Subject: Take-out robot for our 530 t presses

Hello all,

We sell horizontal injection moulding presses. Our 530 t customers still lift parts out by hand, and we want to offer them a two-arm, top-entry take-out robot: one arm for the part, one for the runner. We expect to sell 300 a year.

The part weighs up to 7 kg and has a flat face about 700 mm square; the runner weighs up to 1 kg. The mould's centre lies 700 mm below the platen's top face. Each arm needs 600 mm of travel along the press's axis. The part leaves the mould upright and must lie flat on a conveyor, whose middle is 1,900 mm from the press's centre line. Nothing may stand on the floor there. The mould may wait 3 s for the robot, and a whole cycle may take 12 s.

With its arms up, everything must pass 200 mm above the platen to clear the guards. The hall crane passes 2.6 m above the platen, so nothing may reach higher. Please stay under 600 kg.

The robot bolts to the fixed platen: six M20 threads, three in each of two rows, 920 mm between rows, 75 mm pitch, 35 mm usable depth. It gets 220 V single-phase at 20 A, and air at 0.5 MPa. The press speaks EUROMAP 67, and the stop circuit must be category 3. A raised arm must stay up if power or air fails. Halls are warm, with dust and oil mist.

Works cost should stay below 9,000 euros. Your own shop and regular suppliers cover castings, sheet metal, machining, plastics, welding, extrusions, coating and electronics, so choose freely.

Regards,
Product manager, presses

---

**What the press and the hall ask for**

The robot stands on the platen, reaches 1.9 m sideways and carries two arms up to 1.2 m in front of its beam. I allow 164 kg for what travels: 56 kg of carriage and control box, 20 kg of beam for the arms, 48 kg for the product arm with its part, 36 kg for the runner arm with its runner, and 4 kg of cable chains. These are estimates until the first robot is weighed.

**Reaching 1.3 m down under a crane**

The tool's middle waits 599 mm above the platen and must reach 700 mm below it, a stroke of 1,299 mm. An arm in one piece must still reach its upper guide at the bottom of that stroke. Raised, it would stand about 1,016 + 339 + 1,300 = 2,655 mm above the platen, before any cable chain. The crane forbids that.

So each arm telescopes. A middle stage moves 700 mm, and a toothed belt round its two ends moves the final stage another 700 mm. The highest point is then the bend of the arm's cable chain, at 2.35 m.

**Standing on the platen, reaching over the aisle**

A leg under the far end would be the easy answer, but the floor must stay clear. The traverse beam is therefore a cantilever. The two arms and their beam twist it with 9.81 × (48 × 1.2 + 36 × 0.97 + 20 × 0.64) = 1,030 N m. An open channel has hardly any stiffness against that, so I take a closed steel tube, 220 × 120 × 6 mm and 3 m long.

On the riser alone this tube would stand free for 1.85 m. It would sag 1.6 mm under the 1.6 kN carriage, and its twist would lower the product arm by another 1.3 mm. A tapered welded box of 5 mm plate runs under it as far as 1,550 mm from the riser's middle. At the end of the travel only 513 mm of the lever is left free.

The overhang tips the foot with about 5.3 kN m. Over the 920 mm between screw rows that is 5.8 kN, or 1.9 kN for each of three M20 screws. The arms' 1,030 N m acts across the rows, where the outer screws are only 150 mm apart, and adds up to 1,030 / 0.15 / 2 = 3.4 kN. The worst screw sees about 5.3 kN, and an M20 of class 8.8 has a proof load of 147 kN.

**One beam for both arms**

Two separate beams would let the arms pass each other, but add mass where it twists the traverse most. Both slides share one extruded beam, 80 × 160 mm, and its two size 20 rails. The price is that the arms cannot pass, and stay at least 230 mm apart.

The carriage plate is 30 mm of aluminium and leads the beam's moment to both traverse rails, 160 mm apart. That loads each of the four size 25 blocks with about 1,030 / 0.16 / 2 = 3.2 kN.

**Crossing in time**

A 25 mm ball screw 2.3 m long starts to whip near 600 rpm. With a 25 mm lead that is 0.25 m/s, and two crossings alone would take 15 s. A toothed belt has no such limit. It lies still, clamped at both ends, and the carriage's pulley climbs along it between two idlers.

- **Traverse:** 750 W servo, 10:1 reducer, 28-tooth pulley. It gives 1.12 m/s and 637 N. A crossing in 2.8 s asks 164 kg × 1.23 m/s² = 202 N.
- **Kick, each arm:** 400 W, 5:1, 1.2 m/s, 316 N rated and 948 N peak. Moving 230 mm in 0.35 s asks 48 kg × 9.3 m/s² = 446 N for a moment.
- **Lift, each arm:** 1 kW, 8:1. The middle stage moves at 1.2 m/s and the tool at 2.4 m/s. The drive gives 791 N; the loaded arm pulls an estimated 555 N. Starting upward at 0.9 g adds at most 0.9 × 555 = 500 N for a moment, and the total of 1,055 N is within the drive's peak of 1,977 N.

If power fails at full speed, the carriage brings ½ × 164 × 1.12² = 103 J to a shock absorber rated at 136 J. A kick slide brings 35 J, and its motor's rotor roughly 2 J more, to a urethane bumper good for 40 J. That is too close for an estimated mass: once the arm is weighed, a larger bumper or a lower kick speed may be needed.

**Keeping the arms up**

Each lift servo has a 5 N m brake, which holds 5 × 2π / 0.024 = 1,309 N at the belt. When air fails, a spring also pushes a pin into the raised arm. A steel bush supports that pin close to the arm, so that it hardly bends.

**Laying the part flat**

A sixth servo could turn the tool, but only two positions are needed. An air cylinder of 50 mm bore does it for less, and a hardened pin stops the tool both upright and flat. With the tool flat, 11.4 kg hangs 87.5 mm from the pivot and asks 9.8 N m. The cylinder pulls with 881 N on a lever of 24 mm, which gives 21 N m. Upright it pushes with 982 N on 25 mm, or 24.6 N m. There the part's face lies 106 mm in front of the pivot, and lifting 7 kg at 0.9 g asks 7 × 18.7 × 0.106 = 13.9 N m, before the tool and the part's depth are counted. I still have to ask for that depth and finish the sum; a deep part may have to be lifted more gently.

Four 60 mm cups at 0.05 MPa of vacuum press with 565 N. Lifting 7 kg upright at 1 g loads them sideways with 137 N. The runner arm has two toothed jaws, closed by a 32 mm piston.

**Making 300 a year for the price**

The cost aim settles several choices. The runner arm could be lighter, but it uses the product arm's profiles, drive, guides and belts. One pair of extrusion dies then serves 600 arms a year.

The riser and support are welded from cut plate, because castings of this size need large patterns. The 22 mm plates at their joints are machined after welding. The rail pads on the traverse beam are milled to seat and shoulder in one set-up, so the rails are pushed into line rather than adjusted.

Carriage and slide plates are milled from 6061-T6 aluminium plate. Boxes, trays and flags are laser-cut and bent steel. Small blocks are sawn from bar. Servos, reducers, rails, belts, cylinders, chains and most electrical gear are bought.

**Power, air and press signals**

Mains, press and pendant cables enter at a junction box on the beam. They run with the air tube through one chain to the control box, which rides on the carriage opposite the arms and also houses the valves and three of the five motors. Two chains follow the slides and two follow the arms.

On a stop the drives brake for 0.5 s. Then the safety controller drops their torque-off inputs, the contactor, the brakes and the valves of wrist, gripper and locks. Gripper and cups keep their hold.

**Putting it together, and getting at it later**

The riser, support and beam are bolted up first, then the rails. The carriage goes on with its drive, and the belt is threaded and tensioned. Each arm's stages are built on the bench, and its slide then runs onto the kick beam from the open end. The arms' chains, wrist, gripper, control box, traverse chain, junction box and cables follow. For service the control box's lid unlatches and its whole front comes off.

**Check against the brief**

- Part 7 kg, runner 1 kg: drives and cups are sized for them, but the wrist's sum awaits the part's depth; to be tested.
- Flat face 700 mm square: met, the four cups span 606 x 575 mm.
- Mould centre 700 mm down: met; the tool's middle reaches 801 mm and the jaws' tips 771 mm.
- 600 mm along the press: met, 680 mm for each arm.
- Conveyor at 1,900 mm, no floor leg: met, 2,146 mm.
- Upright to flat: met, 90 degrees between fixed stops.
- 200 mm over the platen: met, 248 mm under a 700 mm part carried upright; the bare tool keeps 258 mm at any angle.
- Under 2.6 m: met, 2.35 m.
- Mould wait 3 s, cycle 12 s: planned at 2.4 s and 9.5 s, with 0.85 s for each 1,299 mm stroke; to be tested.
- Under 600 kg: first estimated at 445 kg, but the pieces add up to roughly 510 kg; to be weighed.
- Six M20 platen threads: met, the screws enter 30 mm of the 35 mm.
- 220 V, 20 A: the 3.2 kW estimate draws 14.5 A at a power factor of 1, and the drives' rectifiers draw more. At about 0.65, usual without a choke, it is 22 A, so the controller holds the total to 220 × 20 × 0.65 = 2,860 W, or to less if the first robot's measured factor is poorer, which may slow the cycle; to be tested.
- EUROMAP 67 and category 3: the socket and two-channel circuit are there; to be tested.
- Raised arm stays up: brake and pin are there; to be tested.
- Warm halls with dust and oil mist: two filtered fans cool the control box. Left open, the 22 mm between its back and the kick beam, the belt openings at the far end of the hollow beam, which leads into the box, and the air slots in its front would let mist settle on live gear. Brushes close round the belts at both places, foam tape fills the 1 mm joint round the rest of the beam, and a filter mat covers the slots; sealing and cooling to be tested.
- 9,000 euros: not costed, so not shown to be met; pieces and assembly must be priced before release. The shared arms, welded stand and air-driven wrist serve it.

One weak spot I can't accept: the locking pin holds only the middle stage, and only at the top, so lower down the brake holds the arm alone, the final stage always hangs on one belt, and one failure can drop it on someone who reaches under. Before release each arm needs a spring-closed, air-opened clamp on the middle stage's rail and a second belt for the final stage, which the model that follows still lacks; their room, mass and cost have to be worked out.

Weak spots I accept: lifting a flat part at 1 g doubles the wrist's load to about 20 N m of 21, so the controller holds a flat part to 0.5 g, which asks 9.8 × 1.5 = 14.7 N m. The tool may turn only while the arms stand at least 420 mm apart, and farther with a large part while the runner is still held. The runner arm is heavier than its load needs.

design.py (build123d, millimetres) builds the pieces and their assembly, and ends with product, the parts list, where each made piece names the folder of its shop programs. Its other words: bodies: what moves as one, the first standing still; joins: how the copies of a body hold; joints: a tree, each at 0 in the pose drawn; stops: copies that meet at the end of a range; loops: pins that close a linkage; couples: gears, screws, belts and cables; cables: drawn only; order: each copy with the way it comes from, and how far; show: about six seconds of the product at work; stands: false if it is held, hung or bolted down; mounted: what a wall, door or bench holds; hosted: borne by the machine named in part_of; part_of: the larger machine; yearly: how many are made in a year; spec: the ratings, loads, sizes and flows of such a product; drives: what moves each axis; tools: tool points with their payload. Part 1 of 5:

FILE: design.py
"""Five-servo take-out robot with two telescopic arms, for a 530 t injection moulding press.

x runs along the traverse beam toward its root, y along the kick beam toward the mould, z up from the platen.
"""

import math
from collections import defaultdict, namedtuple
from contextlib import contextmanager

from build123d import *


X, Y, Z = Vector(1, 0, 0), Vector(0, 1, 0), Vector(0, 0, 1)
CUT = Mode.SUBTRACT

# Metric screws: pitch, tap drill, clearance hole, cap head and its key, counterbore
Thread = namedtuple("Thread", "pitch drill clear head key counterbore")
M = {
    3: Thread(0.5, 2.5, 3.4, 5.5, 2.5, 6.5),
    4: Thread(0.7, 3.3, 4.5, 7, 3, 8.5),
    5: Thread(0.8, 4.2, 5.5, 8.5, 4, 9.5),
    6: Thread(1, 5, 6.6, 10, 5, 11),
    8: Thread(1.25, 6.8, 9, 13, 6, 15),
    10: Thread(1.5, 8.5, 11, 16, 8, 18),
    12: Thread(1.75, 10.2, 13.5, 18, 10, 20),
    16: Thread(2, 14, 17.5, 24, 14, 26),
    20: Thread(2.5, 17.5, 24, 30, 17, 33),
    25: Thread(1.5, 23.5, 26, 30, None, None),  # fine thread of the shock absorbers, and their nut
}
NUT_HOLE, RIVET_NUT = 6, 9.5  # hole of an M4 weld nut or rivet nut; the rivet nut is drawn without rim and bulge
PLAY = 0.05  # between the fixed and the moving part of a bought unit
SHEET, BRACKET = 2, 3  # boxes, trays and caps; straps and flags
LEAD_IN = 0.5  # chamfer at the mouth of a fitted bore
DOWEL_FIT = 0.02  # a dowel's hole is reamed so much under size in the piece that holds it, and so much over in the other

# Riser
PLATE, FACED = 20, 22  # ribs; plates that are faced after welding
FOOT_SIZE, FOOT_AT = (980, 240), (-45, 50)
FOOT_HOLES = [(x, y) for x in (-460, 460) for y in (-75, 0, 75)]  # M20 platen pattern, 75 pitch
WASHER = 3  # under the M16 and M20 screws
PLATEN_THREAD = 30  # how far the foot's screws go into the platen
PLATEN_SCREW = WASHER + FACED + PLATEN_THREAD
RISER_TOP = 480
RISER_HEIGHT = RISER_TOP - 2 * FACED
RISER_HALF, RISER_WIDTH, RISER_LEAN = 160, 200, 55
WEB, WEB_Y = 12, -20
GUSSET_TOP, GUSSET_FOOT = 50, 222  # the toe and its weld stay clear of the platen screw's washer
FLANGE_SIZE = (450, 220)
FLANGE_HOLES = [(x, y) for x in (-190, 190) for y in (-86, 86)]
FLANGE_DOWELS, FLANGE_DOWEL = [(-150, -86), (150, 86)], (12, 30, 14)  # diameter, length, depth in its seat

# Traverse beam: hollow section 220 x 120 x 6
BEAM_TIP, BEAM_LENGTH, BEAM_WIDTH, BEAM_HEIGHT, BEAM_Z = -2655, 3000, 220, 120, 880
BEAM_WALL, BEAM_CORNER = 6, 12
PAD, PAD_Y, PAD_INSET, SHOULDER = 6, (-16, 14), 15, 3  # welded pads, milled to a seat and a shoulder for each rail
BEAM_ROOT, BEAM_SIDE, SEAT_Z = BEAM_TIP + BEAM_LENGTH, -BEAM_WIDTH / 2, BEAM_Z + BEAM_HEIGHT + PAD
RAIL_Y, RAIL_START, RAIL_LENGTH = 80, -2580, 2910
CAP_LAP, CAP_FOOT, CAP_NOSE, CAP_NOSE_RADIUS, CAP_GAP = 25, 35, 78, 16, 0.5
CAP_HOLES = [(-12, y) for y in (-85, 85)]
CAP_BUTTON, BUTTON_HOLE = (98, 80), 8  # y and height of the rubber button on the sloped face
TRAY_X, TRAY_WIDTH, TRAY_LIP, TRAY_FLANGE = (-2545, -860), 112, 16, 40
TRAY_SCREWS, TRAY_SCREW_Z = [-2400 + 375 * k for k in range(5)], 28
TIP_PLATE_X, TIP_PLATE_HOLES = -2490, [(20, -134), (20, -80), (-20, 80)]
STRAP_X, STRAP_HOLES = -1685, [(0, -134), (0, -70), (0, -30)]
CAM_TOP, CAM_DROP, CAM_REACH, CAM_SCREW_Z = 1014, 62, 24, 970
ZONE_CAM, HOME_CAM = (-1690, 1230, 4), (210, 210, 2)  # middle, length, screws
HOME_RELIEF = 90  # the home cam's flange starts so much later, beyond the reach of the zone switch
DOG, DOG_X, DOG_SCREWS = 6, -2525, (932, 950)

# Tapered support
SUPPORT_WIDTH, SUPPORT_WALL, SUPPORT_FLANGE = 120, 5, 12
SUPPORT_FOOT, SUPPORT_TOP = RISER_TOP + FACED, BEAM_Z - SUPPORT_FLANGE
SUPPORT_RISE = SUPPORT_TOP - SUPPORT_FOOT
BELLY = [(-1550, SUPPORT_RISE), (-1550, 238, 55), (-262, 148, 120), (-212, 0)]  # x, height over the foot, radius
BACK = [(205, 0), (178, 185, 300), (262, SUPPORT_RISE)]
SUPPORT_X = (-1562, 285)
SUPPORT_SCREWS = [(-1515 + 250 * k, y) for k in range(8) for y in (-85, 85)]
SUPPORT_EYES = [(-1490, 270, 28), (-1360, 282, 50), (80, 135, 12)]  # sling holes and vent: x, height, diameter

# Junction box and air unit
JUNCTION_AT, JUNCTION_SIZE, JUNCTION_RADIUS = (-440, BEAM_SIDE, 712), (376, 156, 230), 45
JUNCTION_MOUNT = [(x, 205) for x in (-140, 0, 140)]
JUNCTION_LIP_SCREWS, JUNCTION_TAB_SCREW = [(-135, 16), (135, 16)], (172, 165)
JUNCTION_GROMMETS, JUNCTION_SWITCH, JUNCTION_INLET = [(-52, 200), (-108, 200)], (-105, 72), (150, -110)
JUNCTION_SOCKET, JUNCTION_PENDANT, JUNCTION_EARTH = (-78, 105), (-78, 190), (20, -90)
GROMMET_HOLE, GROMMET_BORE = 28, 22
AIR_BRACKET, AIR_AT, AIR_SCREWS = 5, (360, -170, 865), [(275, 908), (300, 908)]
AIR_HOLES = [(-26, -26), (26, 26)]

# Profile rails and their blocks (HGH25CA, HGH20CA)
Guide = namedtuple("Guide", "width height screw sink block_width block_length total across along thread")
HG25 = Guide(23, 22, 6, 9, 48, 84, 40, 35, 35, 8)
HG20 = Guide(20, 17.5, 5, 8.5, 44, 77.5, 30, 32, 36, 6)
RAIL_PITCH = 60

# Planetary reducers and servo flanges
Gear = namedtuple("Gear", "size barrel adapter length pilot circle screw shaft reach collar key motor motor_pilot motor_circle motor_shaft")
AE90 = Gear(90, 60, 90, 100, 68, 80, 6, 22, 40, 16, 6, 80, 70, 90, 19)  # its taper roller bearings take the pull of both runs of the belt
AE70 = Gear(70, 47, 60, 80, 52, 62, 5, 16, 35, 12, 5, 60, 50, 70, 14)
MOTOR_FLANGE = 8
MOTOR_750, MOTOR_1000_BRAKE, MOTOR_400 = 105, 160, 85  # length without the encoder
TRAVERSE_RATIO, KICK_RATIO, LIFT_RATIO = 10, 5, 8
SERVO_TORQUE = {"Traverse": (2.39, 3), "Kick": (1.27, 3), "Lift": (3.18, 2.5)}  # rated N m, and the multiple that its drive allows at peak

# HTD belts, with the teeth and outside radius of their pulleys
Belt = namedtuple("Belt", "pitch width back tooth teeth radius")
TRAVERSE_BELT = Belt(8, 30, 2.1, 3.4, 28, 35)
LIFT_BELT = Belt(8, 25, 2.1, 3.4, 24, 29.9)
DOUBLING_BELT = Belt(8, 20, 2.1, 3.4, 24, 29.9)
KICK_BELT = Belt(5, 20, 1.5, 2.1, 24, 18.5)
DRIVE_WALL = 15  # plate between a reducer and its pulley
IDLER_D = 80  # the least that a belt with high-flex cords may be bent backwards round
BIGHT_TEETH = 15  # what the way round idlers and pulley adds to an open belt
IDLER_Z, IDLER_COLLAR, IDLER_SPIGOT, IDLER_WASHER, PULLEY_SETBACK = (2, 34), 8, (24, 3), 2.5, 60
BEARING, AXLE_BORE = (12, 32, 10), 8.2  # 6201-2RS
ANCHOR, ANCHOR_CAP, TENSION_SPAN = (48, 16, 50), 5, 9
HEEL, HEEL_RISE, TENSION_Y = 16, 8, -0.7  # an anchor's heel reaches round the belt's end, so that its screws pull in line with the cords
ANCHOR_SCREWS = [(x, z) for x in (12, 36) for z in (-19, 19)]  # beside the belt, so that no cord is cut
SLEEVE, SLEEVE_HEXAGON, ECCENTRIC = 26, 5, 2.5  # a return pulley's sleeve, which a spanner turns to tension the belt
CLAMP, CLAMP_SPACER, CLAMP_PLATE = (80, 38), 16, 8  # holds eight teeth of each end of a kick belt
CLAMP_HOLES = [(a, b) for a in (-12, 12) for b in (-13, 13)]  # these screws close the clamp on its belt
CLAMP_MOUNT = [(-27, 0), (27, 0)]  # and these fix the closed clamp from outside
BUFFER, BUFFER_LENGTH, BUFFER_OUT, BUFFER_STROKE, BUFFER_NUT = 20, 80, 60, 15, (27, 6)  # the arms' shock absorbers, M20 x 1.5
BUMPER, BUMPER_D, BUMPER_SUNK = 10, 25, 15  # stands proud by 10, and takes 40 J in that squash
ABSORBER, ABSORBER_LENGTH, ABSORBER_OUT, ABSORBER_STROKE, ABSORBER_NUT = 25, 110, 35, 25, 8

# Carriage: its origin lies under the deck, midway between the rails
CARRIAGE_X, TRAVERSE = -1890, (-185, 2020)  # between the shock absorbers, whose stroke lies beyond
CARRIAGE_HALF, CARRIAGE_Y, TONGUE_Y, DECK = 175, (-135, 115), 260, 60
CARRIAGE_PLATE = 30  # leads the kick beam's moment to the rear rail
UNDERSIDE = DECK - CARRIAGE_PLATE
CARRIAGE_Z = HG25.total - UNDERSIDE  # the origin's height over the rail seats
CARRIAGE_BLOCKS = [(x, y) for x in (-130, 130) for y in (-RAIL_Y, RAIL_Y)]
TRAVERSE_DRIVE = (-50, 35)  # x of the pulley, y of the belt
CARRIAGE_NOTCH = (122, -53, 54, 13)  # the plate passes over the root stop and the belt's anchor: x, y from and to, depth
STRIKER_X, STRIKER, STRIKER_SCREWS = (70, 110), 30, (79, 101)
STOP_X = tuple(CARRIAGE_X + end + face + s * (ABSORBER_OUT + ABSORBER_STROKE) for end, face, s in zip(TRAVERSE, (-CARRIAGE_HALF, STRIKER_X[1]), (-1, 1)))
STOP_THICK, STOP_EAR, STOP_Y, STOP_CROWN = 60, 14, (-50, 20, 52), 22  # block, and the ear for the belt's tension screws
STOP_FOOT, STOP_RELIEF = 45, 4  # so much of the root's block stands on the beam; the rest clears the end cap
STOP_SCREWS, STOP_NUT_BAR = [(x, y) for x in (9, 36) for y in (-41, 11)], (120, 80, 15)
ABSORBER_Y, ABSORBER_Z = -20, {-1: 46, 1: 21}  # at the tip it meets the carriage plate, at the root the striker under it
TRAVERSE_BELT_TEETH = 333
ZONE_SWITCHES = [(10, -124), (158, -124)]

# Control box
BOX_HALF, BOX_Y, BOX_HEIGHT, LID_HEIGHT, LID_RADIUS = 200, (-345, 111), 350, 105, 55
BOX_SCREWS = [(-160, -118), (-160, 20), (-60, 95), (-40, -118), (165, -80), (165, 80)]
BOX_WINDOW = ((-155, -90), (-275, -155))
FAN, FAN_HOLES, FAN_Z, FRONT_FAN_X, SIDE_FAN_Y = 140, 124.5, 222, -34, -17
FAN_FILTER = (170, 15)  # covers the whole grille, and keeps fingers from the blades
VENT_X, VENT_Z, VENT = (-131, 0, 131), [51 + 16 * k for k in range(6)], (72, 6)
FRONT_SCREWS = [(-138, 24), (138, 24)]
FRONT_FLANGE = 36  # the front comes off for work on the drives
VENT_FILTER, VENT_FILTER_Z = (368, 93, 8), 90  # covers all the slots from inside
VENT_FILTER_SCREWS = [(x, 0) for x in (-175, -65.5, 65.5, 175)]
LID_TONGUE, LID_Y = 12, (BOX_Y[0] + 0.5, BOX_Y[1] - 0.5)  # a tongue on each end of the lid reaches into the box
LATCH_Y, LATCH_SCREWS, KEEPER_SCREW = (-325, 91), (-62, -48), 16
BEACON_AT, BEACON_SCREWS = (75, -290), (-30, 30)
PANEL, PANEL_Y, PANEL_HALF, PANEL_HEIGHT, PANEL_FEET = 5, -135, 188, 350, [(-60, -300), (160, -300)]
PANEL_EARTH, BOX_EARTH, LID_EARTH = (0, 300), (BOX_HALF - SHEET, -70, BOX_HEIGHT - 25), (BOX_HALF - SHEET, 20, BOX_HEIGHT + 25)
Unit = namedtuple("Unit", "width height depth places")  # gear on the panel's front, at (x, z)
EAR = 3.5
SERVO_DRIVE = Unit(45, 160, 135, [(-58 + 55 * k, 125) for k in range(5)])
BREAKER = Unit(36, 85, 70, [(-152, 285)])
MAINS_FILTER = Unit(55, 85, 45, [(-103, 285)])
CONTACTOR = Unit(45, 85, 85, [(-40, 285)])
SAFETY_CONTROLLER = Unit(45, 85, 115, [(40, 285)])
POWER_SUPPLY = Unit(110, 85, 100, [(125, 285)])
CONTROLLER = Unit(140, 110, 35, [(-90, 135)])  # on the panel's back
RESISTOR = Unit(40, 150, 20, [(160, 235)])  # on the panel's back
VACUUM_SWITCH, PRESSURE_SWITCH = (Unit(30, 40, 30, [(112, z)]) for z in (150, 275))  # on the panel's back
FRONT_GEAR = {"Servo drive": SERVO_DRIVE, "Circuit breaker": BREAKER, "Mains filter": MAINS_FILTER, "Contactor": CONTACTOR,
              "Safety controller": SAFETY_CONTROLLER, "Power supply": POWER_SUPPLY}
REAR_GEAR = {"Motion controller": CONTROLLER, "Braking resistor": RESISTOR, "Vacuum switch": VACUUM_SWITCH, "Pressure switch": PRESSURE_SWITCH}
TERMINALS, PRESS_RELAYS = Unit(200, 50, 40, [(-55, 95)]), Unit(100, 50, 45, [(105, 95)])  # in the junction box
BOARD, BOARD_AT, BOARD_LIFT = (160, 100, 1.6), (-90, 285), 8
BOARD_PLUGS = {"supply": (-55, 36), "front fan": (-38, 36), "side fan": (-24, 36), "logic supply": (-10, 36), "product up": (18, 36), "runner up": (38, 36),
               "outside": (58, 36), "safe": (-18, 2.5), "press": (0, 2.5), "beacon": (-65, -36), "valves": (-41, -36), "controller": (0, -36), "brakes": (50, -36)}
BOARD_HOLES = [(x, y) for x in (-75, 0, 75) for y in (-45, 45)]
VALVES_AT, VALVE_SCREWS = (80, 62), [(-31, -34), (31, 34)]

# Kick beam and its belts
KICK_X, KICK_Y, KICK_WIDTH, KICK_HEIGHT = 40, (15, 1265), 80, 160
KICK_WALL, KICK_CORNER, SEAT_RELIEF = 5, (18, 24), 2
KICK_PORTS = [(x, z) for x in (9, 71) for z in (12, 148)]
KICK_SUNK_SCREWS, KICK_SCREWS = ([(x, y) for x in (9, 71) for y in row] for row in ((30,), (130, 235)))  # the first pair lies over the traverse belt
KICK_DOWELS, KICK_DOWEL = [(71, 50), (71, 215)], (8, 24, 12)
KICK_RAIL_Z, KICK_RAIL_START, KICK_RAIL_LENGTH = (75, 205), 122, 1140
KICK_PULLEY_X, KICK_END_PLATE, KICK_RETURN = 46, 12, 24
KICK_PULLEY_DROP = AE70.collar + 2 + KICK_BELT.width / 2  # reducer face to belt middle
BELT_WINDOW = (56, 25)
BELT_SLOT = (KICK_BELT.radius - KICK_BELT.tooth - 0.5, KICK_BELT.radius + KICK_BELT.back + 0.5)  # where bristles part round a belt's run, from its pulley's axis
BACK_GAP, BACK_BRUSH_Y = 22, (99, BOX_Y[1] + SHEET)  # between the control box's back and the beam's rail face; the brush that fills it
BACK_BRUSH_SCREWS, BACK_BRUSH_SEAT = [(106, z) for z in (12, 148)], 7
STAND, LEG, LEG_X, LEG_SCREWS = 6, (16, 60), 38, (-20, 20)
STAND_SCREWS = [(x, y) for x in (-LEG_X, LEG_X) for y in LEG_SCREWS]
END_PLATE_X, END_COVER_DEPTH, END_COVER_SCREWS, LUG_SCREWS = (-50, KICK_WIDTH), 62, (-25, 45), (-9, 9)
KICK_TRAY_Y, KICK_TRAY_WIDTH, KICK_TRAY_SCREWS, KICK_TRAY_SCREW_Z = (125, 1255), 106, (180, 520, 860, 1200), 17

# Slides and arms: their origin lies in the carriage's, moved along y to the arm's middle
SLIDE_X, SLIDE_Y, SLIDE_Z = (KICK_X - HG20.total - DRIVE_WALL, KICK_X - HG20.total), (-165, 55), (45, 350)
SLIDE_BLOCKS = [(y, z) for y in (-125, 15) for z in KICK_RAIL_Z]
SLIDE_EAR, BLOCK_SINK = 20, 8  # round the upper idler's axle; counterbore of the blocks' screws
SLIDE_LUG, SLIDE_NOTCH = 30, (-68, -24, 12)  # meets the upper buffer; takes the lower belt anchor: y from and to, depth
ARM_RAIL_Y, LIFT_BLOCKS, TELESCOPE_BLOCKS = -18, (125, 300), (90, 290)
LIFT_DRIVE = (-50, 275)  # y of the belt, z of the pulley
LIFT, LIFT_OVERRUN = 700, 5  # stroke of each stage, and its room under the upper buffer: the tool moves twice as far
HEAD = BUFFER_OUT + BUFFER_STROKE + LIFT_OVERRUN
UPPER_HEAD = HEAD + 2 * HEEL  # keeps the belt's anchor off the idler through the buffer's whole stroke
ARM_WIDTH, ARM_WALL, ARM_WEB = 100, 3, 12
MIDDLE_DEPTH, MIDDLE_LIP, MIDDLE_SEAT, MIDDLE_Z = 36, 14, 5, (SLIDE_Z[0], SLIDE_Z[1] + LIFT - LIFT_OVERRUN)
MIDDLE_X = SLIDE_X[0] - HG20.total - MIDDLE_DEPTH / 2
MIDDLE_PORTS = [(x, ARM_RAIL_Y) for x in (-9, 9)]
FINAL_DEPTH, FINAL_LIP, FINAL_Z = 30, 10, (-65, 1110)
FINAL_X = MIDDLE_X - MIDDLE_DEPTH / 2 - HG20.total - FINAL_DEPTH / 2
FINAL_PORTS = (-42, ARM_RAIL_Y, 42)
STAGE_CAP, LIFT_BUFFER_Y, LIFT_BELT_TEETH = 10, -9, 144
DOUBLING_Y, SLIDE_CLAMP_Z, FINAL_CLAMP_Z, KICK_CLAMP_Y = 25, 305, 805, -87
LOCK_AT, LOCK_SCREWS, LOCK_STROKE, LOCK_ROD = (-38, 248), [(-12.75, -12.75), (12.75, 12.75)], 15, 10
LOCK_BUSH, LOCK_BUSH_HEAD = (16, 42), (19, 2)  # guides the rod up to the stage
ARM_SWITCHES = [(-125, 138), (-150, 160)]
GAP_SWITCH = (-152, 330)  # looks along the kick beam at the next slide, or at the control box
CARRIAGE_BUMPER = (sum(SLIDE_X) / 2, CARRIAGE_Y[1] - BUMPER_SUNK, DECK - 13)
SLIDE_BUMPER = (sum(SLIDE_X) / 2, SLIDE_Y[1] - BUMPER_SUNK, 140)
SWITCH_HEIGHT, SWITCH_GAP, FLAG_SCREWS = 27, 4, (126, 140)  # the switches sense steel to 8 mm
FLAG_NOTCH = (-117, -67, 140)  # takes the idler while the lower buffer gives: y from and to, z
CHAIN_ARM, CHAIN_ARM_Y, CHAIN_ARM_Z, CHAIN_ARM_SCREWS = 6, 28, 232, [(15, 262), (41, 262)]
MAST, MAST_SCREWS, MAST_TOP = 6, [(-22, 298), (22, 298), (0, 335)], 455
DUCT, DUCT_SCREWS, DUCT_EYE_Z = (30, 50), (130, 560, 1060), 965
DUCT_Y = (ARM_WIDTH + DUCT[1]) / 2
SENSOR_BOX_Z = 45
TERMINAL_OUTLINE = [(-45, 835), (30, 835), (170, 945), (170, 1060), (100, 1060), (-45, 950)]  # outward from the arm's middle, z
TERMINAL_PLATE, TERMINAL_DEPTH, COVER = 4, 35, 1.5
TERMINAL_POSTS = [(0, 850), (DUCT_Y, 1005)]
ARM_TERMINALS, SENSOR_BOX = Unit(22, 50, 18, [(0, 905)]), Unit(44, 70, 24, [(DUCT_Y, SENSOR_BOX_Z)])
ARM_FOOT, ARM_FOOT_SCREWS = (60, 20), (-30, 0, 30)
KICK_STROKE = 680
PICK = FOOT_AT[0] - FINAL_X - CARRIAGE_X  # the traverse with both arms on the press's centre line

# Each arm: place on the kick beam, inner end of its stroke, side of its duct, belt height, y of its motor, lane of its chain
Arm = namedtuple("Arm", "name y inner side belt_z motor_y lane")
RUNNER = Arm("runner", 290, 290, -1, 117, -95, 148.5)
PRODUCT = Arm("product", 1080, RUNNER.y + SLIDE_Y[1] - SLIDE_Y[0] + BUMPER, 1, 163, -22, 198.5)

# Cable chains: width, height, links in the bend, length of the fixed and the free run, side of the fixing plate, bend radius
CHAIN_PITCH, CHAIN_BAR, CHAIN_SWING = 35, 15, (0, 30)  # the swing between a link's stops
Chain = namedtuple("Chain", "width height bend fixed free tab radius")
TRAVERSE_CHAIN, RUNNER_CHAIN, PRODUCT_CHAIN, ARM_CHAIN = (
    Chain(width, height, bend, fixed * CHAIN_PITCH, free * CHAIN_PITCH, tab, CHAIN_PITCH / 2 / math.sin(math.pi / 2 / bend))
    for width, height, bend, fixed, free, tab in ((72, 32, 6, 41, 7, -1), (46, 24, 6, 2, 11, -1), (46, 24, 6, 9, 3, -1), (50, 24, 8, 6, 22, 1)))
CHAIN_END_AT, CHAIN_SCREWS, CHAIN_TAB, CHAIN_END_TAB = (-180, -178), (-9, 9), 20, 15  # the tabs: from an end's pin to its screws
ARM_CHAIN_Y, ARM_CHAIN_Z = 135, MAST_TOP + ARM_CHAIN.free
ARM_CHAIN_X, ARM_CHAIN_END_Z = -FINAL_DEPTH / 2 - TERMINAL_PLATE - ARM_CHAIN.height / 2, MAST_TOP - CHAIN_END_TAB

# Wrist and tool: the tool's origin lies on the flip pin
PIVOT, FLIP = (22, -330), 24
LEVER, TRUNNION, WRIST_ROD, CHEEK, BUSH_FLANGE = 35, (-28, 215), 125, 8, 1.5
WRIST_BORE, WRIST_STROKE, WRIST_ROD_D, WRIST_PORTS, WRIST_PORT_OUT = 50, 50, 16, (45, 147), 46
STOP_PIN, WRIST_PIN = (16, 27), 10  # the flip block lies on this pin both upright and flat
PIN_SEAT, JAW_PIN_SEAT = 9.97, 5.98  # reamed under size for pressed dowels of 10 and 6
LEVER_PIN = (-LEVER * math.cos(math.pi / 4), -LEVER * math.sin(math.pi / 4))
FLIP_WIDTH = ARM_FOOT[0] - 2 * BUSH_FLANGE - 0.4
MANIFOLD_AT, MANIFOLD_SCREWS, MANIFOLD_PORTS = (-5, 232), [(-15, 0), (15, 0)], (-24, -8, 8, 24)
TOOL_FACE, TOOL_SCREWS = 40, [(x, z) for x in (-14, 14) for z in (-27, 27)]
TOOL_DOWELS, TOOL_DOWEL = [(0, 27), (0, -20)], (6, 16, 10)  # unevenly placed, so that a tool fits one way only
TOOL_PLATE, SPINE_WIDTH, BAR, BAR_Z = 6, 100, (610, 80), (170, -345)
BAR_SCREWS = [(x, z) for x in (-30, 30) for z in (-22, 22)]
HOLDER_X, PORT_DROP, HOLDER, HOLDER_REACH, HOLDER_SCREWS = 257, 52, 20, 48, (-16, 16)
CUP_OUT, CUP_D, CUP_HEIGHT = 16, 60, 34

# Runner gripper: its origin lies on the jaws' pin
GRIPPER_AT, GRIPPER, GRIP_CYLINDER, FORK_Z, FORK_SLOT = (0, 0, -345), 40, 130, (-8, 85), 40
JAW, JAW_SWING, JAW_LENGTH, TONGUE, GRIP_PIN_Z, GRIP_STROKE = 6, 20, 42, 4, 30, 12
GRIP_BORE, GRIP_PORT_Z = 32, 115
PAD_SLANT, TOOTH_PITCH, TOOTH_DEPTH = 8, 3, 1.3  # the pads lie parallel on a 12 mm sprue, and hook their tips under on a thinner one
JAW_GROOVES = [(TOOTH_DEPTH + up * math.tan(math.radians(PAD_SLANT)), up - JAW_LENGTH) for up in range(2, 15, TOOTH_PITCH)]
FORK_GAP = 2 * JAW + TONGUE + 0.8
FORK_SCREWS, GRIP_MOUNT_SCREWS, GRIP_BRACKET = [(-15, -15), (15, 15)], (-12, 12), 6


# ---------------------------------------------------------------- features


def outline(points):
    """A face through corners (u, v), or (u, v, radius) where the corner is rounded."""
    spots, corners = [Vector(p[0], p[1]) for p in points], []
    for k, (point, here) in enumerate(zip(points, spots)):
        if len(point) == 2:
            corners.append([here])
            continue
        back, on = (spots[k - 1] - here).normalized(), (spots[(k + 1) % len(spots)] - here).normalized()
        half = math.acos(back.dot(on)) / 2
        leg, crown = point[2] / math.tan(half), point[2] / math.sin(half) - point[2]
        corners.append([here + back * leg, here + (back + on).normalized() * crown, here + on * leg])
    edges = [Edge.make_three_point_arc(*c) for c in corners if len(c) == 3]
    edges += [Edge.make_line(a[-1], b[0]) for a, b in zip(corners, corners[1:] + corners[:1]) if (a[-1] - b[0]).length > 1e-6]
    face = Face(Wire(edges))
    return face if face.normal_at().Z > 0 else -face


def rectangle(u, v, radius=0):
    """A face over the spans u and v."""
    return outline([(*p, radius) if radius else p for p in ((u[0], v[0]), (u[1], v[0]), (u[1], v[1]), (u[0], v[1]))])


def about(size, middle=0):
    return middle - size / 2, middle + size / 2


def bent(points, t):
    """The section of a bent sheet that lies left of the line through points; a third number is that line's radius, else the inside radius is t."""
    spots = [Vector(p[0], p[1]) for p in points]
    lefts = [Z.cross(b - a).normalized() for a, b in zip(spots, spots[1:])]
    near, far = [points[0]], [tuple(spots[0] + lefts[0] * t)[:2]]
    for point, here, a, b in zip(points[1:], spots[1:], lefts, lefts[1:]):
        outside = a.cross(b).Z > 0
        radius = point[2] if len(point) == 3 else (2 * t if outside else t)
        near.append((*point[:2], radius))
        far.append((*tuple(here + (a + b) * (t / (1 + a.dot(b))))[:2], radius - t if outside else radius + t))
    return outline([*near, points[-1], tuple(spots[-1] + lefts[-1] * t)[:2], *far[::-1]])


def prism(face, axis, span, mode=Mode.ADD):
    """Extrudes a face along an axis; it is drawn in (y, z) for X, (x, z) for Y and (x, y) for Z."""
    plane = Plane.YZ if axis == X else Plane.XZ if axis == Y else Plane.XY
    extrude(Pos(axis * min(span)) * (plane * face), abs(span[1] - span[0]), dir=axis, mode=mode)


def block(x, y, z, mode=Mode.ADD):
    prism(rectangle(x, y), Z, z, mode)


def boss(at, way, d, length, mode=Mode.ADD):
    add(Solid.make_cylinder(d / 2, length, Plane(at, z_dir=way)), mode=mode)


def holes(points, way, d, depth):
    add([Solid.make_cylinder(d / 2, depth, Plane(p, z_dir=way)) for p in points], mode=CUT)


def turned(profile):
    """A solid turned about z through (radius, z)."""
    return Solid.revolve(Plane.XZ * outline(profile), 360, Axis.Z)


def tapped(points, way, m, depth, drilled=None):
    """Blind threads, with the tap drill running on to its point."""
    r, end = M[m].drill / 2, drilled or depth + 3 * M[m].pitch
    tool = turned([(0, 0), (m / 2, 0), (m / 2, depth), (r, depth), (r, end), (0, end + 0.6 * r)])
    add([Plane(p, z_dir=way) * tool for p in points], mode=CUT)


def counterbored(points, way, m, through, sink=None):
    holes(points, way, M[m].clear, through)
    holes(points, way, M[m].counterbore, sink or m + 0.5)


def fitted(points, way, d, depth, blind=False):
    """Bores with a lead-in; a blind one ends in the drill's point."""
    tool = turned([(0, 0), (d / 2 + LEAD_IN, 0), (d / 2, LEAD_IN), (d / 2, depth), (0, depth + 0.3 * d * blind)])
    add([Plane(p, z_dir=way) * tool for p in points], mode=CUT)


def dowel_seats(points, way, dowel):
    fitted(points, way, dowel[0] - DOWEL_FIT, dowel[2], blind=True)


def flange(a, b, out, up, height, t):
    """A wall bent up from the edge a-b of a sheet's outer face."""
    section = bent([(0, 0), (2 * t, 0), (2 * t, height)], t)
    a, b = Vector(a), Vector(b)
    extrude(Plane(a, x_dir=out, z_dir=out.cross(up)) * section, (b - a).length, dir=(b - a).normalized())


def pan(corners, height, t, open_sides=()):
    """A tray on z = 0 with these outside corners, anticlockwise, and its sides bent up."""
    spots = [Vector(c) for c in corners]
    ways = [(b - a).normalized() for a, b in zip(spots, spots[1:] + spots[:1])]
    floor = [p + Z.cross(ways[k - 1] + ways[k]) * (2 * t / (1 + ways[k - 1].dot(ways[k]))) for k, p in enumerate(spots)]
    prism(outline([(p.X, p.Y) for p in floor]), Z, (0, t))
    for k, (a, b, way) in enumerate(zip(floor, floor[1:] + floor[:1], ways)):
        if k not in open_sides:
            flange(a + way * 0.5, b - way * 0.5, way.cross(Z), Z, height, t)


def square(circle):
    """Four places on the diagonals of a bolt circle."""
    half = circle / 2 * math.cos(math.pi / 4)
    return [(a * half, b * half) for a in (-1, 1) for b in (-1, 1)]


def level(points, z, at=(0, 0)):
    """Points (x, y) about at, on a level z."""
    return [(at[0] + x, at[1] + y, z) for x, y in points]


def facing_x(points, x, at=(0, 0)):
    return [(x, at[0] + y, at[1] + z) for y, z in points]


def facing_y(points, y, at=(0, 0)):
    return [(at[0] + x, y, at[1] + z) for x, z in points]


def swapped(points):
    return [(b, a) for a, b in points]


def rail_holes(length):
    count = int((length - 60) // RAIL_PITCH)
    return [(length - count * RAIL_PITCH) / 2 + k * RAIL_PITCH for k in range(count + 1)]


def block_holes(guide):
    """A guide block's threads: along the rail, across it."""
    return [(a * guide.along / 2, b * guide.across / 2) for a in (-1, 1) for b in (-1, 1)]


def cam_holes(cam):
    _, length, count = cam
    return [(length - 80) * (k / (count - 1) - 0.5) for k in range(count)]


def unit_holes(unit):
    return [(0, s * (unit.height / 2 + 6)) for s in (-1, 1)]


def belt_middle(belt):
    """From the face of a drive's plate to the middle of its belt."""
    return AE90.collar - DRIVE_WALL + 2 + belt.width / 2


def idlers(belt):
    """Either side of a drive's pulley, clear of its flanges."""
    return [(s * round(IDLER_D / 2 + belt.radius + 3), -belt.back - IDLER_D / 2) for s in (-1, 1)]


def bumper_notch(middle, edge):
    """Corners (along the edge, across it) of a bumper's notch in a plate."""
    low, high = about(BUMPER_D + 19, middle)
    return [(low, edge, 2), (low, edge - BUMPER_SUNK, 9), (high, edge - BUMPER_SUNK, 9), (high, edge, 2)]


def chain_level(chain):
    """From a tray's underside to the middle of the chain that lies in it."""
    return SHEET + chain.height / 2


FAN_SCREWS = [(a * FAN_HOLES / 2, b * FAN_HOLES / 2) for a in (-1, 1) for b in (-1, 1)]
SWITCH_SCREWS = [(-10, 0), (10, 0)]
SOCKET_SCREWS = [(y, z) for y in (-21, 21) for z in (-46, 46)]
JUNCTION_COVER_SCREWS = JUNCTION_LIP_SCREWS + [(s * JUNCTION_TAB_SCREW[0], JUNCTION_TAB_SCREW[1]) for s in (-1, 1)]
JUNCTION_GEAR_SCREWS = [(x, z + up) for unit in (TERMINALS, PRESS_RELAYS) for x, z in unit.places for _, up in unit_holes(unit)]
DUCT_NUTS = [(0, TERMINAL_POSTS[1][1]), *[(0, SENSOR_BOX_Z + z) for _, z in unit_holes(SENSOR_BOX)]]
ARM_ANCHOR_SCREWS = [(ARM_CHAIN_Y + y, ARM_CHAIN_Z - ARM_CHAIN.fixed - CHAIN_TAB) for y in CHAIN_SCREWS]
ARM_CHAIN_END_SCREWS = [(ARM_CHAIN_Y + y, ARM_CHAIN_END_Z) for y in CHAIN_SCREWS]

# The belt drives' own frames: x along the belt, y the way its teeth point, z out of the plate
TRAVERSE_PLANE = Plane((*TRAVERSE_DRIVE, UNDERSIDE), x_dir=-X, z_dir=-Z)
LIFT_PLANE = Plane((SLIDE_X[0], *LIFT_DRIVE), x_dir=Z, z_dir=-X)
TRAVERSE_BIGHT = CARRIAGE_X + CHAIN_END_AT[0] - CHAIN_END_TAB - TRAVERSE_CHAIN.free
KICK_CHAINS = [(RUNNER, RUNNER_CHAIN), (PRODUCT, PRODUCT_CHAIN)]
TRAVERSE_LEADS = {"mains": (10, -24), "press": (11, -10), "pendant": (8, 3), "air": (8, 14)}  # diameter, and place across the traverse chain
RISE_X, ZONE_LEADS = -108, [(-142, -250), (-132, -250)]  # where they and the zone switches' leads rise into the control box
SERVO_LEADS, LOOM = [(8, 5), (6, 13.5)], (16, -9)  # diameter, and place across a kick chain
ENTRY_X, ENTRY_NOTCH = {RUNNER: 140, PRODUCT: 175.5}, (194, 40)  # where they leave the control box


def kick_bight(arm, chain):
    return arm.y + CHAIN_ARM_Y + CHAIN_END_TAB + chain.free


# How far each moving end's plate stands proud, to reach the box's floor, the chain arm or the mast
TRAVERSE_END = SEAT_Z + CARRIAGE_Z + DECK - BEAM_Z - chain_level(TRAVERSE_CHAIN) - 2 * TRAVERSE_CHAIN.radius - TRAVERSE_CHAIN.height / 2
KICK_END = CHAIN_ARM_Z - DECK - chain_level(RUNNER_CHAIN) - 2 * RUNNER_CHAIN.radius - RUNNER_CHAIN.height / 2
ARM_END = FINAL_X + ARM_CHAIN_X + 2 * ARM_CHAIN.radius - ARM_CHAIN.height / 2 - SLIDE_X[1] - MAST
KICK_TRAY_NUTS = [(arm.lane - KICK_X - KICK_WIDTH + x, kick_bight(arm, chain) - chain.fixed - CHAIN_TAB) for arm, chain in KICK_CHAINS for x in CHAIN_SCREWS]
TRAY_NUTS = [(at + spots[0][0], spots[0][1]) for at, spots in ((TIP_PLATE_X, TIP_PLATE_HOLES), (STRAP_X, STRAP_HOLES))]
TRAY_NUTS += [(TRAVERSE_BIGHT + TRAVERSE_CHAIN.fixed + CHAIN_TAB, CHAIN_END_AT[1] + y) for y in CHAIN_SCREWS]
TERMINAL_SCREWS = [(0, ARM_TERMINALS.places[0][1] + z) for _, z in unit_holes(ARM_TERMINALS)]


# ---------------------------------------------------------------- riser and support


def make_riser_foot():
    with BuildPart() as part:
        prism(rectangle(about(FOOT_SIZE[0]), about(FOOT_SIZE[1]), 15), Z, (0, FACED))
        holes(level(FOOT_HOLES, 0), Z, M[20].clear, FACED)
    return part.part


def make_riser_rib():
    half = RISER_WIDTH / 2
    with BuildPart() as part:
        prism(outline([(RISER_LEAN - half, 0), (RISER_LEAN + half, 0), (half, RISER_HEIGHT), (-half, RISER_HEIGHT)]), X, about(PLATE))
    return part.part


def make_riser_web():
    with BuildPart() as part:
        block(about(2 * (RISER_HALF - PLATE)), about(WEB), (0, RISER_HEIGHT))
    return part.part


def make_riser_gusset():
    with BuildPart() as part:
        prism(outline([(0, 0), (GUSSET_FOOT, 0), (GUSSET_TOP, RISER_HEIGHT), (0, RISER_HEIGHT)]), Y, about(PLATE))
    return part.part


def riser_flange(hole):
    prism(rectangle(about(FLANGE_SIZE[0]), about(FLANGE_SIZE[1]), 12), Z, (0, FACED))
    holes(level(FLANGE_HOLES, 0), Z, hole, FACED)


def make_riser_top():
    with BuildPart() as part:
        riser_flange(16)
        dowel_seats(level(FLANGE_DOWELS, FACED), -Z, FLANGE_DOWEL)
    return part.part


def make_support_foot():
    with BuildPart() as part:
        riser_flange(M[16].clear)
        fitted(level(FLANGE_DOWELS, 0), Z, FLANGE_DOWEL[0] + DOWEL_FIT, FACED)
    return part.part


def make_support_side():
    with BuildPart() as part:
        prism(outline(BELLY + BACK), Y, about(SUPPORT_WALL))
        for x, z, d in SUPPORT_EYES:
            holes([(x, -SUPPORT_WALL / 2, z)], Y, d, SUPPORT_WALL)
    return part.part


def support_strip(line):
    """A strip between the support's sides; its square ends stop short of the flanges by a root gap."""
    def short(end, toward):
        way = (Vector(toward[:2]) - Vector(end)).normalized()
        return tuple(Vector(end) + way * (0.2 + SUPPORT_WALL * abs(way.X / way.Y)))[:2]

    with BuildPart() as part:
        prism(bent([short(line[0], line[1]), *line[1:-1], short(line[-1], line[-2])], SUPPORT_WALL), Y, about(SUPPORT_WIDTH - 2 * SUPPORT_WALL))
    return part.part


def make_support_belly():
    return support_strip(BELLY)


def make_support_back():
    return support_strip(BACK)


def make_support_flange():
    with BuildPart() as part:
        prism(rectangle(SUPPORT_X, about(BEAM_WIDTH - 6), 15), Z, (0, SUPPORT_FLANGE))
        for k in range(3):
            prism(rectangle(about(540, -1240 + 590 * k), about(90), 30), Z, (0, SUPPORT_FLANGE), CUT)
        holes(level(SUPPORT_SCREWS, 0), Z, M[12].clear, SUPPORT_FLANGE)
    return part.part


# ---------------------------------------------------------------- traverse beam


def make_traverse_beam():
    """The origin lies on the underside, over the riser's middle."""
    top, span = BEAM_HEIGHT, (BEAM_TIP, BEAM_ROOT)
    caps = [(end + s * x, y) for end, s in ((BEAM_TIP, -1), (BEAM_ROOT, 1)) for x, y in CAP_HOLES]
    cams = [(cam[0] + x, CAM_SCREW_Z) for cam in (ZONE_CAM, HOME_CAM) for x in cam_holes(cam)]
    tray = [(x, BEAM_Z + TRAY_SCREW_Z) for x in TRAY_SCREWS]
    junction = [(JUNCTION_AT[0] + x, JUNCTION_AT[2] + z) for x, z in JUNCTION_MOUNT]
    with BuildPart() as part:
        prism(rectangle(about(BEAM_WIDTH), (0, BEAM_HEIGHT), BEAM_CORNER), X, span)
        prism(rectangle(about(BEAM_WIDTH - 2 * BEAM_WALL), (BEAM_WALL, BEAM_HEIGHT - BEAM_WALL), BEAM_CORNER - BEAM_WALL), X, span, CUT)
        holes([(RAIL_START + x, y, top) for x in rail_holes(RAIL_LENGTH) for y in (-RAIL_Y, RAIL_Y)], -Z, HG25.screw, BEAM_WALL)
        holes([(face + s * x, y, top) for face, s in zip(STOP_X, (-1, 1)) for x, y in STOP_SCREWS], -Z, M[8].clear, BEAM_WALL)
        holes(level(SUPPORT_SCREWS, 0), Z, M[12].clear, BEAM_WALL)
        holes(level(caps, 0) + level(TIP_PLATE_HOLES[1:], 0, (TIP_PLATE_X, 0)) + level(STRAP_HOLES[1:], 0, (STRAP_X, 0)), Z, 5, BEAM_WALL)
        holes(facing_y(cams + tray + junction + AIR_SCREWS + [(DOG_X, z) for z in DOG_SCREWS], BEAM_SIDE, (0, -BEAM_Z)), Y, 6, BEAM_WALL)
    return part.part


def make_rail_pad():
    """The origin lies in the middle of the rail's seat. The threads run on through the beam's wall."""
    (inner, outer), edge = PAD_Y, -HG25.width / 2
    with BuildPart() as part:
        prism(outline([(inner, -PAD), (outer, -PAD), (outer, 0), (edge, 0), (edge, SHOULDER), (inner, SHOULDER)]), X, about(RAIL_LENGTH - 2 * PAD_INSET))
        holes([(x - RAIL_LENGTH / 2, 0, 0) for x in rail_holes(RAIL_LENGTH)], -Z, HG25.screw, PAD)
    return part.part


def make_nut_bar():
    """Lies inside the beam and takes the support's screws"""
    row = sorted({x for x, _ in SUPPORT_SCREWS})
    with BuildPart() as part:
        block((row[0] - 25, row[-1] + 25), about(25), (0, 12))
        holes([(x, 0, 0) for x in row], Z, 12, 12)
    return part.part


CAP_LINE = [(-CAP_LAP, -SHEET), (CAP_FOOT, -SHEET, 2 * SHEET), (CAP_NOSE, BEAM_HEIGHT + CAP_GAP + SHEET, CAP_NOSE_RADIUS + SHEET), (-CAP_LAP, BEAM_HEIGHT + CAP_GAP + SHEET)]


def cap_button():
    """The button's place on the cap's sloped face, and the way that face looks."""
    foot, nose = (Vector(x, CAP_BUTTON[0], z) for x, z, _ in CAP_LINE[1:3])
    return foot + (nose - foot) * ((CAP_BUTTON[1] - foot.Z) / (nose.Z - foot.Z)), Y.cross(nose - foot).normalized()


def make_end_cap():
    """Its top is notched for the root's stop block"""
    at, out = cap_button()
    with BuildPart() as part:
        prism(bent(CAP_LINE, SHEET), Y, about(BEAM_WIDTH + 2 * CAP_GAP))
        prism(rectangle((-2 * CAP_LAP, 1), about(2 * STOP_Y[2] + 2), 1), Z, (BEAM_HEIGHT, BEAM_HEIGHT + 2 * SHEET), CUT)
        holes(level(CAP_HOLES, 0), -Z, M[5].clear, SHEET)
        holes([at], -out, BUTTON_HOLE, SHEET + 1)
    return part.part


def make_end_cap_cheek():
    with BuildPart() as part:
        prism(outline(CAP_LINE), Y, about(SHEET))
    return part.part


def make_chain_tray():
    """The origin lies on the beam's lower edge, over the riser's middle."""
    with BuildPart() as part:
        prism(bent([(-TRAY_WIDTH, TRAY_LIP), (-TRAY_WIDTH, 0), (0, 0), (0, TRAY_FLANGE)], SHEET), X, TRAY_X)
        holes([(x, 0, TRAY_SCREW_Z) for x in TRAY_SCREWS], -Y, M[6].clear, SHEET)
        holes(level(TRAY_NUTS, 0, (0, -BEAM_SIDE)), Z, NUT_HOLE, SHEET)
    return part.part


def under_plate(width, span, places):
    """Ties the tray to the beam's underside."""
    with BuildPart() as part:
        prism(rectangle(about(width), span, 5), Z, (-BRACKET, 0))
        holes(level(places[:1], 0), -Z, M[4].clear, BRACKET)
        holes(level(places[1:], 0), -Z, M[5].clear, BRACKET)
    return part.part


def make_tip_plate():
    return under_plate(110, (-216, 98), TIP_PLATE_HOLES)


def make_tray_strap():
    return under_plate(40, (-216, -15), STRAP_HOLES)


def switch_cam(cam, relief=0):
    """An angle on the beam's side, which the carriage's proximity switches read."""
    with BuildPart() as part:
        prism(bent([(0, -CAM_DROP), (0, 0), (-CAM_REACH, 0)], SHEET), X, about(cam[1]))
        holes([(x, 0, CAM_SCREW_Z - CAM_TOP) for x in cam_holes(cam)], -Y, M[6].clear, SHEET)
        if relief:
            block((-cam[1] / 2, relief - cam[1] / 2), (-CAM_REACH, 0), (-6 * SHEET, 0), CUT)
    return part.part


def make_zone_cam():
    return switch_cam(ZONE_CAM)


def make_home_cam():
    return switch_cam(HOME_CAM, HOME_RELIEF)


def make_shipping_lock():
    """A strap for transport, parked on the beam's side. The holes that take it in use are left off"""
    with BuildPart() as part:
        prism(rectangle(about(20), (-10, DOG_SCREWS[1] - DOG_SCREWS[0] + 12), 2), Y, (-DOG, 0))
        holes([(0, 0, z - DOG_SCREWS[0]) for z in DOG_SCREWS], -Y, M[6].clear, DOG)
    return part.part


def stop_block(side):
    """Carries a shock absorber, and in its ear the belt's two tension screws. The origin lies in its inner face, level with the rail seats"""
    (near, step, far), back, ear = STOP_Y, side * STOP_THICK, side * (STOP_THICK - STOP_EAR)
    top, belt = ABSORBER_Z[side] + STOP_CROWN, (TRAVERSE_DRIVE[1] + TENSION_Y, HG25.total - belt_middle(TRAVERSE_BELT))
    with BuildPart() as part:
        prism(outline([(0, near), (back, near), (back, far), (ear, far), (ear, step), (0, step)]), Z, (-PAD, top))
        if side > 0:
            block((STOP_FOOT, back), (near, far), (-PAD, STOP_RELIEF - PAD), CUT)
        holes([(side * x, y, top) for x, y in STOP_SCREWS], -Z, M[8].clear, top + PAD)
        holes([(0, ABSORBER_Y, ABSORBER_Z[side])], X * side, ABSORBER, STOP_THICK)
        holes(facing_x([(0, -TENSION_SPAN), (0, TENSION_SPAN)], ear, belt), X * side, M[6].clear, STOP_EAR)
    return part.part


def make_stop_block():
    return stop_block(-1)


def make_root_stop_block():
    return stop_block(1)


def make_stop_nut_bar():
    """Lies inside the beam under a stop block, and spreads its moment along the wall"""
    length, width, thick = STOP_NUT_BAR
    with BuildPart() as part:
        block((STOP_FOOT - length, STOP_FOOT), about(width, sum(STOP_Y[:2]) / 2), about(thick))
        holes(level(STOP_SCREWS, thick / 2), -Z, 8, thick)
    return part.part


def make_striker():
    """Hangs under the carriage plate and meets the root's shock absorber"""
    with BuildPart() as part:
        block(STRIKER_X, about(STRIKER), (-STRIKER, 0))
        holes([(x, 0, 0) for x in STRIKER_SCREWS], -Z, M[8].clear, STRIKER)
    return part.part


def make_belt_anchor():
    """Its grooves take the last six teeth of an open belt, and its heel the two tension screws"""
    length, thick, width = ANCHOR
    with BuildPart() as part:
        block((-HEEL, length), (0, thick), about(width))
        block((-HEEL, -0.5), (-HEEL_RISE, 0), about(width))
        for k in range(length // LIFT_BELT.pitch):
            block(about(5.4, (k + 0.5) * LIFT_BELT.pitch), (0, LIFT_BELT.tooth + 0.2), about(width), CUT)
        holes(facing_y(ANCHOR_SCREWS, 0), Y, 5, thick)
        holes([(-HEEL, TENSION_Y, s * TENSION_SPAN) for s in (-1, 1)], X, 6, HEEL + LIFT_BELT.pitch / 2)
    return part.part


def make_anchor_cap():
    with BuildPart() as part:
        prism(rectangle((0, ANCHOR[0]), about(ANCHOR[2]), 2), Y, (-ANCHOR_CAP, 0))
        holes(facing_y(ANCHOR_SCREWS, 0), -Y, M[5].clear, ANCHOR_CAP)
    return part.part


# ---------------------------------------------------------------- junction box and air unit


def make_junction_box():
    length, depth, height = JUNCTION_SIZE
    with BuildPart() as part:
        prism(bent([(-depth, 26), (-depth, 0), (0, 0), (0, height)], SHEET), X, about(length - 2 * SHEET))
        holes(facing_y(JUNCTION_MOUNT, 0), -Y, M[6].clear, SHEET)
        holes(facing_y(JUNCTION_GEAR_SCREWS, 0), -Y, NUT_HOLE, SHEET)
        holes(facing_y(JUNCTION_LIP_SCREWS, -depth), Y, NUT_HOLE, SHEET)
        holes(level([JUNCTION_INLET], 0), Z, 16.5, SHEET)
    return part.part


def junction_end(side):
    """An end wall, with a tab for the cover's screw."""
    length, depth, height = JUNCTION_SIZE
    outer, (screw_x, screw_z) = side * length / 2, JUNCTION_TAB_SCREW
    wall = (outer, outer - side * SHEET)
    with BuildPart() as part:
        prism(outline([(0, 0, 2 * SHEET), (0, height), (-depth, height, JUNCTION_RADIUS), (-depth, 0, 2 * SHEET)]), X, wall)
        prism(rectangle((-depth, 2 * SHEET - depth), about(30, screw_z)), X, wall, CUT)
        for z in about(27, screw_z):
            prism(rectangle((-depth, 3 * SHEET - depth), about(3, z)), X, wall, CUT)
        flange((outer, 2 * SHEET - depth, screw_z - 12), (outer, 2 * SHEET - depth, screw_z + 12), -Y, X * -side, 24, SHEET)
        holes([(side * screw_x, -depth, screw_z)], Y, NUT_HOLE, SHEET)
        if side < 0:
            holes(facing_x(JUNCTION_GROMMETS, outer), X, GROMMET_HOLE, SHEET)
            prism(rectangle(about(22.2, JUNCTION_SWITCH[0]), about(30.2, JUNCTION_SWITCH[1])), X, wall, CUT)
        else:  # cut-outs of the EUROMAP 67 socket and the pendant's
            prism(rectangle(about(48, JUNCTION_SOCKET[0]), about(74, JUNCTION_SOCKET[1]), 3), X, wall, CUT)
            holes(facing_x(SOCKET_SCREWS, outer, JUNCTION_SOCKET), -X, NUT_HOLE, SHEET)
            holes(facing_x([JUNCTION_PENDANT], outer), -X, 20.5, SHEET)
    return part.part


def make_junction_switch_end():
    return junction_end(-1)


def make_junction_socket_end():
    return junction_end(1)


def make_junction_cover():
    length, depth, height = JUNCTION_SIZE
    with BuildPart() as part:
        prism(bent([(-depth, 0), (-depth, height + 0.5, JUNCTION_RADIUS), (-1, height + 0.5)], SHEET), X, about(length))
        holes(facing_y(JUNCTION_COVER_SCREWS, -depth), -Y, M[5].clear, SHEET)
    return part.part


def make_air_bracket():
    """The origin lies on the regulator's axis."""
    wall = BEAM_SIDE - AIR_AT[1]
    edge = wall - 2 * AIR_BRACKET
    with BuildPart() as part:
        prism(outline([(-98, edge), (-98, 10, 5), (-40, -38, 5), (38, -38, 5), (38, 38, 5), (-47, 38, 5), (-47, edge)]), Z, (0, AIR_BRACKET))
        flange((-98, edge, 0), (-47, edge, 0), Y, Z, 58, AIR_BRACKET)
        holes([(0, 0, 0)], Z, 58, AIR_BRACKET)
        holes(level(AIR_HOLES, 0), Z, M[5].clear, AIR_BRACKET)
        holes(facing_y(AIR_SCREWS, wall, (-AIR_AT[0], -AIR_AT[2])), -Y, M[6].clear, AIR_BRACKET)
    return part.part

# ---------------------------------------------------------------- carriage and kick beam


def drive_seat(plane, thick, belt):
    """Seats of a reducer and of two idlers' axles; the plane lies on the belt's side of the plate."""
    way, at = -plane.z_dir, plane.from_local_coords
    holes([at((0, -PULLEY_SETBACK, 0))], way, 32, thick)
    fitted([at((0, -PULLEY_SETBACK, -DRIVE_WALL))], -way, AE90.pilot, 3.5)
    if thick > DRIVE_WALL:
        holes([at((0, -PULLEY_SETBACK, -DRIVE_WALL))], way, AE90.size + 4, thick)
    counterbored([at(p) for p in level(square(AE90.circle), 0, (0, -PULLEY_SETBACK))], way, AE90.screw, thick)
    holes([at(p) for p in level(idlers(belt), 0)], way, 8, thick)
    fitted([at(p) for p in level(idlers(belt), 0)], way, *IDLER_SPIGOT)


def make_carriage_plate():
    under, (near, far), (notch, start, end, depth) = UNDERSIDE, CARRIAGE_Y, CARRIAGE_NOTCH
    thick, tongue = CARRIAGE_PLATE, KICK_X + KICK_WIDTH + 5
    with BuildPart() as part:
        prism(outline([(-CARRIAGE_HALF, near, 5), (CARRIAGE_HALF, near, 5),
                       (CARRIAGE_HALF, far, 5), (tongue, far, 10), (tongue, TONGUE_Y, 5), (KICK_X, TONGUE_Y, 5), (KICK_X, far, 9),
                       *bumper_notch(CARRIAGE_BUMPER[0], far)[::-1], (-CARRIAGE_HALF, far, 5)]), Z, (under, DECK))
        prism(outline([(CARRIAGE_HALF, start), (CARRIAGE_HALF, end), (notch, end, 7), (notch, start, 7)]), Z, (under, under + depth), CUT)
        drive_seat(TRAVERSE_PLANE, thick, TRAVERSE_BELT)
        counterbored([p for at in CARRIAGE_BLOCKS for p in level(block_holes(HG25), DECK, at)], -Z, HG25.screw, thick)
        holes(level(KICK_SCREWS, under, (KICK_X, 0)), Z, M[8].clear, thick)
        counterbored(level(KICK_SUNK_SCREWS, under, (KICK_X, 0)), Z, 8, thick)
        dowel_seats(level(KICK_DOWELS, DECK, (KICK_X, 0)), -Z, KICK_DOWEL)
        stands = [p for arm in (RUNNER, PRODUCT) for p in level(STAND_SCREWS, under, (KICK_PULLEY_X, arm.motor_y))]
        counterbored(stands, Z, 6, thick)
        tapped(level(BOX_SCREWS, DECK), -Z, 6, 16)
        tapped([(x, ABSORBER_Y, under) for x in STRIKER_SCREWS], Z, 8, 17)
        tapped([p for at in ZONE_SWITCHES for p in level(SWITCH_SCREWS, under, at)], Z, 4, 9)
        tapped([CARRIAGE_BUMPER], -Y, 6, 12)
    return part.part


def make_idler_roller():
    (start, end), seat = IDLER_Z, BEARING[1] / 2 - 0.01  # N7 for a 6201 bearing
    with BuildPart() as part:
        add(turned([(13.5, start), (IDLER_D / 2 - 0.5, start), (IDLER_D / 2, start + 0.5), (IDLER_D / 2, end - 0.5), (IDLER_D / 2 - 0.5, end),
                    (seat + 0.5, end), (seat, end - 0.5), (seat, IDLER_COLLAR), (13.5, IDLER_COLLAR)]))
    return part.part


def make_idler_axle():
    """Its foot is let into the plate. It is a little shorter than its two bearings, so that the screw clamps their inner rings."""
    seat, end = BEARING[0] / 2, IDLER_COLLAR + 2 * BEARING[2] - 0.5
    foot, low, step = (IDLER_SPIGOT[0] - 0.1) / 2, -IDLER_SPIGOT[1], IDLER_COLLAR - 2
    with BuildPart() as part:
        add(turned([(AXLE_BORE / 2, low), (foot - 0.5, low), (foot, low + 0.5), (foot, step), (9, step), (9, IDLER_COLLAR), (seat, IDLER_COLLAR),
                    (seat, end - 0.5), (seat - 0.5, end), (AXLE_BORE / 2, end)]))
    return part.part


def kick_section():
    """Each rail lies against a shoulder, with a relief groove in the corner"""
    (u, v), w, h, t = KICK_CORNER, KICK_WIDTH, KICK_HEIGHT, KICK_WALL
    room = [(u, t), (w - u, t), (w - u, v), (w - t, v), (w - t, h - v), (w - u, h - v), (w - u, h - t), (u, h - t), (u, h - v), (t, h - v), (t, v), (u, v)]
    low, high = KICK_RAIL_Z[0] - DECK + HG20.width / 2, KICK_RAIL_Z[1] - DECK - HG20.width / 2
    ribs = [(1, high), (-SHOULDER, high), (-SHOULDER, high - t, 1), (0, high - t, 1), (0, low + t, 1), (-SHOULDER, low + t, 1), (-SHOULDER, low), (1, low)]
    upper, lower = ([(0, z), (1, z)] for z in (high + SEAT_RELIEF, low - SEAT_RELIEF))
    return outline([(0, 0), (w, 0, 2), (w, h, 2), (0, h), *upper, *ribs, *lower[::-1]]) - outline([(*p, 4) for p in room])


def make_kick_beam():
    """The origin lies on the lower edge of the rail face, over the traverse beam's middle."""
    with BuildPart() as part:
        prism(kick_section(), Y, KICK_Y)
        tapped([(0, KICK_RAIL_START + y, z - DECK) for y in rail_holes(KICK_RAIL_LENGTH) for z in KICK_RAIL_Z], X, HG20.screw, 12.5)
        tapped(level(KICK_SUNK_SCREWS + KICK_SCREWS, 0), Z, 8, 17)
        fitted(level(KICK_DOWELS, 0), Z, KICK_DOWEL[0] + DOWEL_FIT, KICK_DOWEL[2] + 3, blind=True)
        tapped(facing_y(KICK_PORTS, KICK_Y[1]), -Y, 6, 16)
        tapped([(KICK_WIDTH, y, KICK_TRAY_SCREW_Z) for y in KICK_TRAY_SCREWS], -X, 5, 10)
        tapped(facing_x(BACK_BRUSH_SCREWS, 0), X, 4, 11)
        tapped(level(VALVE_SCREWS, KICK_HEIGHT, (VALVES_AT[0] - KICK_X, VALVES_AT[1])), -Z, 4, 10)
    return part.part


def make_kick_motor_plate():
    """Bridges two legs, and lifts off with its reducer"""
    with BuildPart() as part:
        prism(rectangle(about(2 * LEG_X + LEG[0]), about(LEG[1] + 6), 4), Z, (0, STAND))
        holes([(0, 0, 0)], Z, AE70.pilot + 0.3, STAND)
        holes(level(square(AE70.circle), 0), Z, M[5].clear, STAND)
        holes(level(STAND_SCREWS, 0), Z, M[6].clear, STAND)
    return part.part


def leg_height(arm):
    return arm.belt_z + KICK_PULLEY_DROP - DECK - STAND


def motor_leg(arm):
    with BuildPart() as part:
        block(about(LEG[0]), about(LEG[1]), (0, leg_height(arm)))
        for z, way in ((0, Z), (leg_height(arm), -Z)):
            tapped([(0, y, z) for y in LEG_SCREWS], way, 6, 14)
    return part.part


def make_short_motor_leg():
    return motor_leg(RUNNER)


def make_long_motor_leg():
    return motor_leg(PRODUCT)
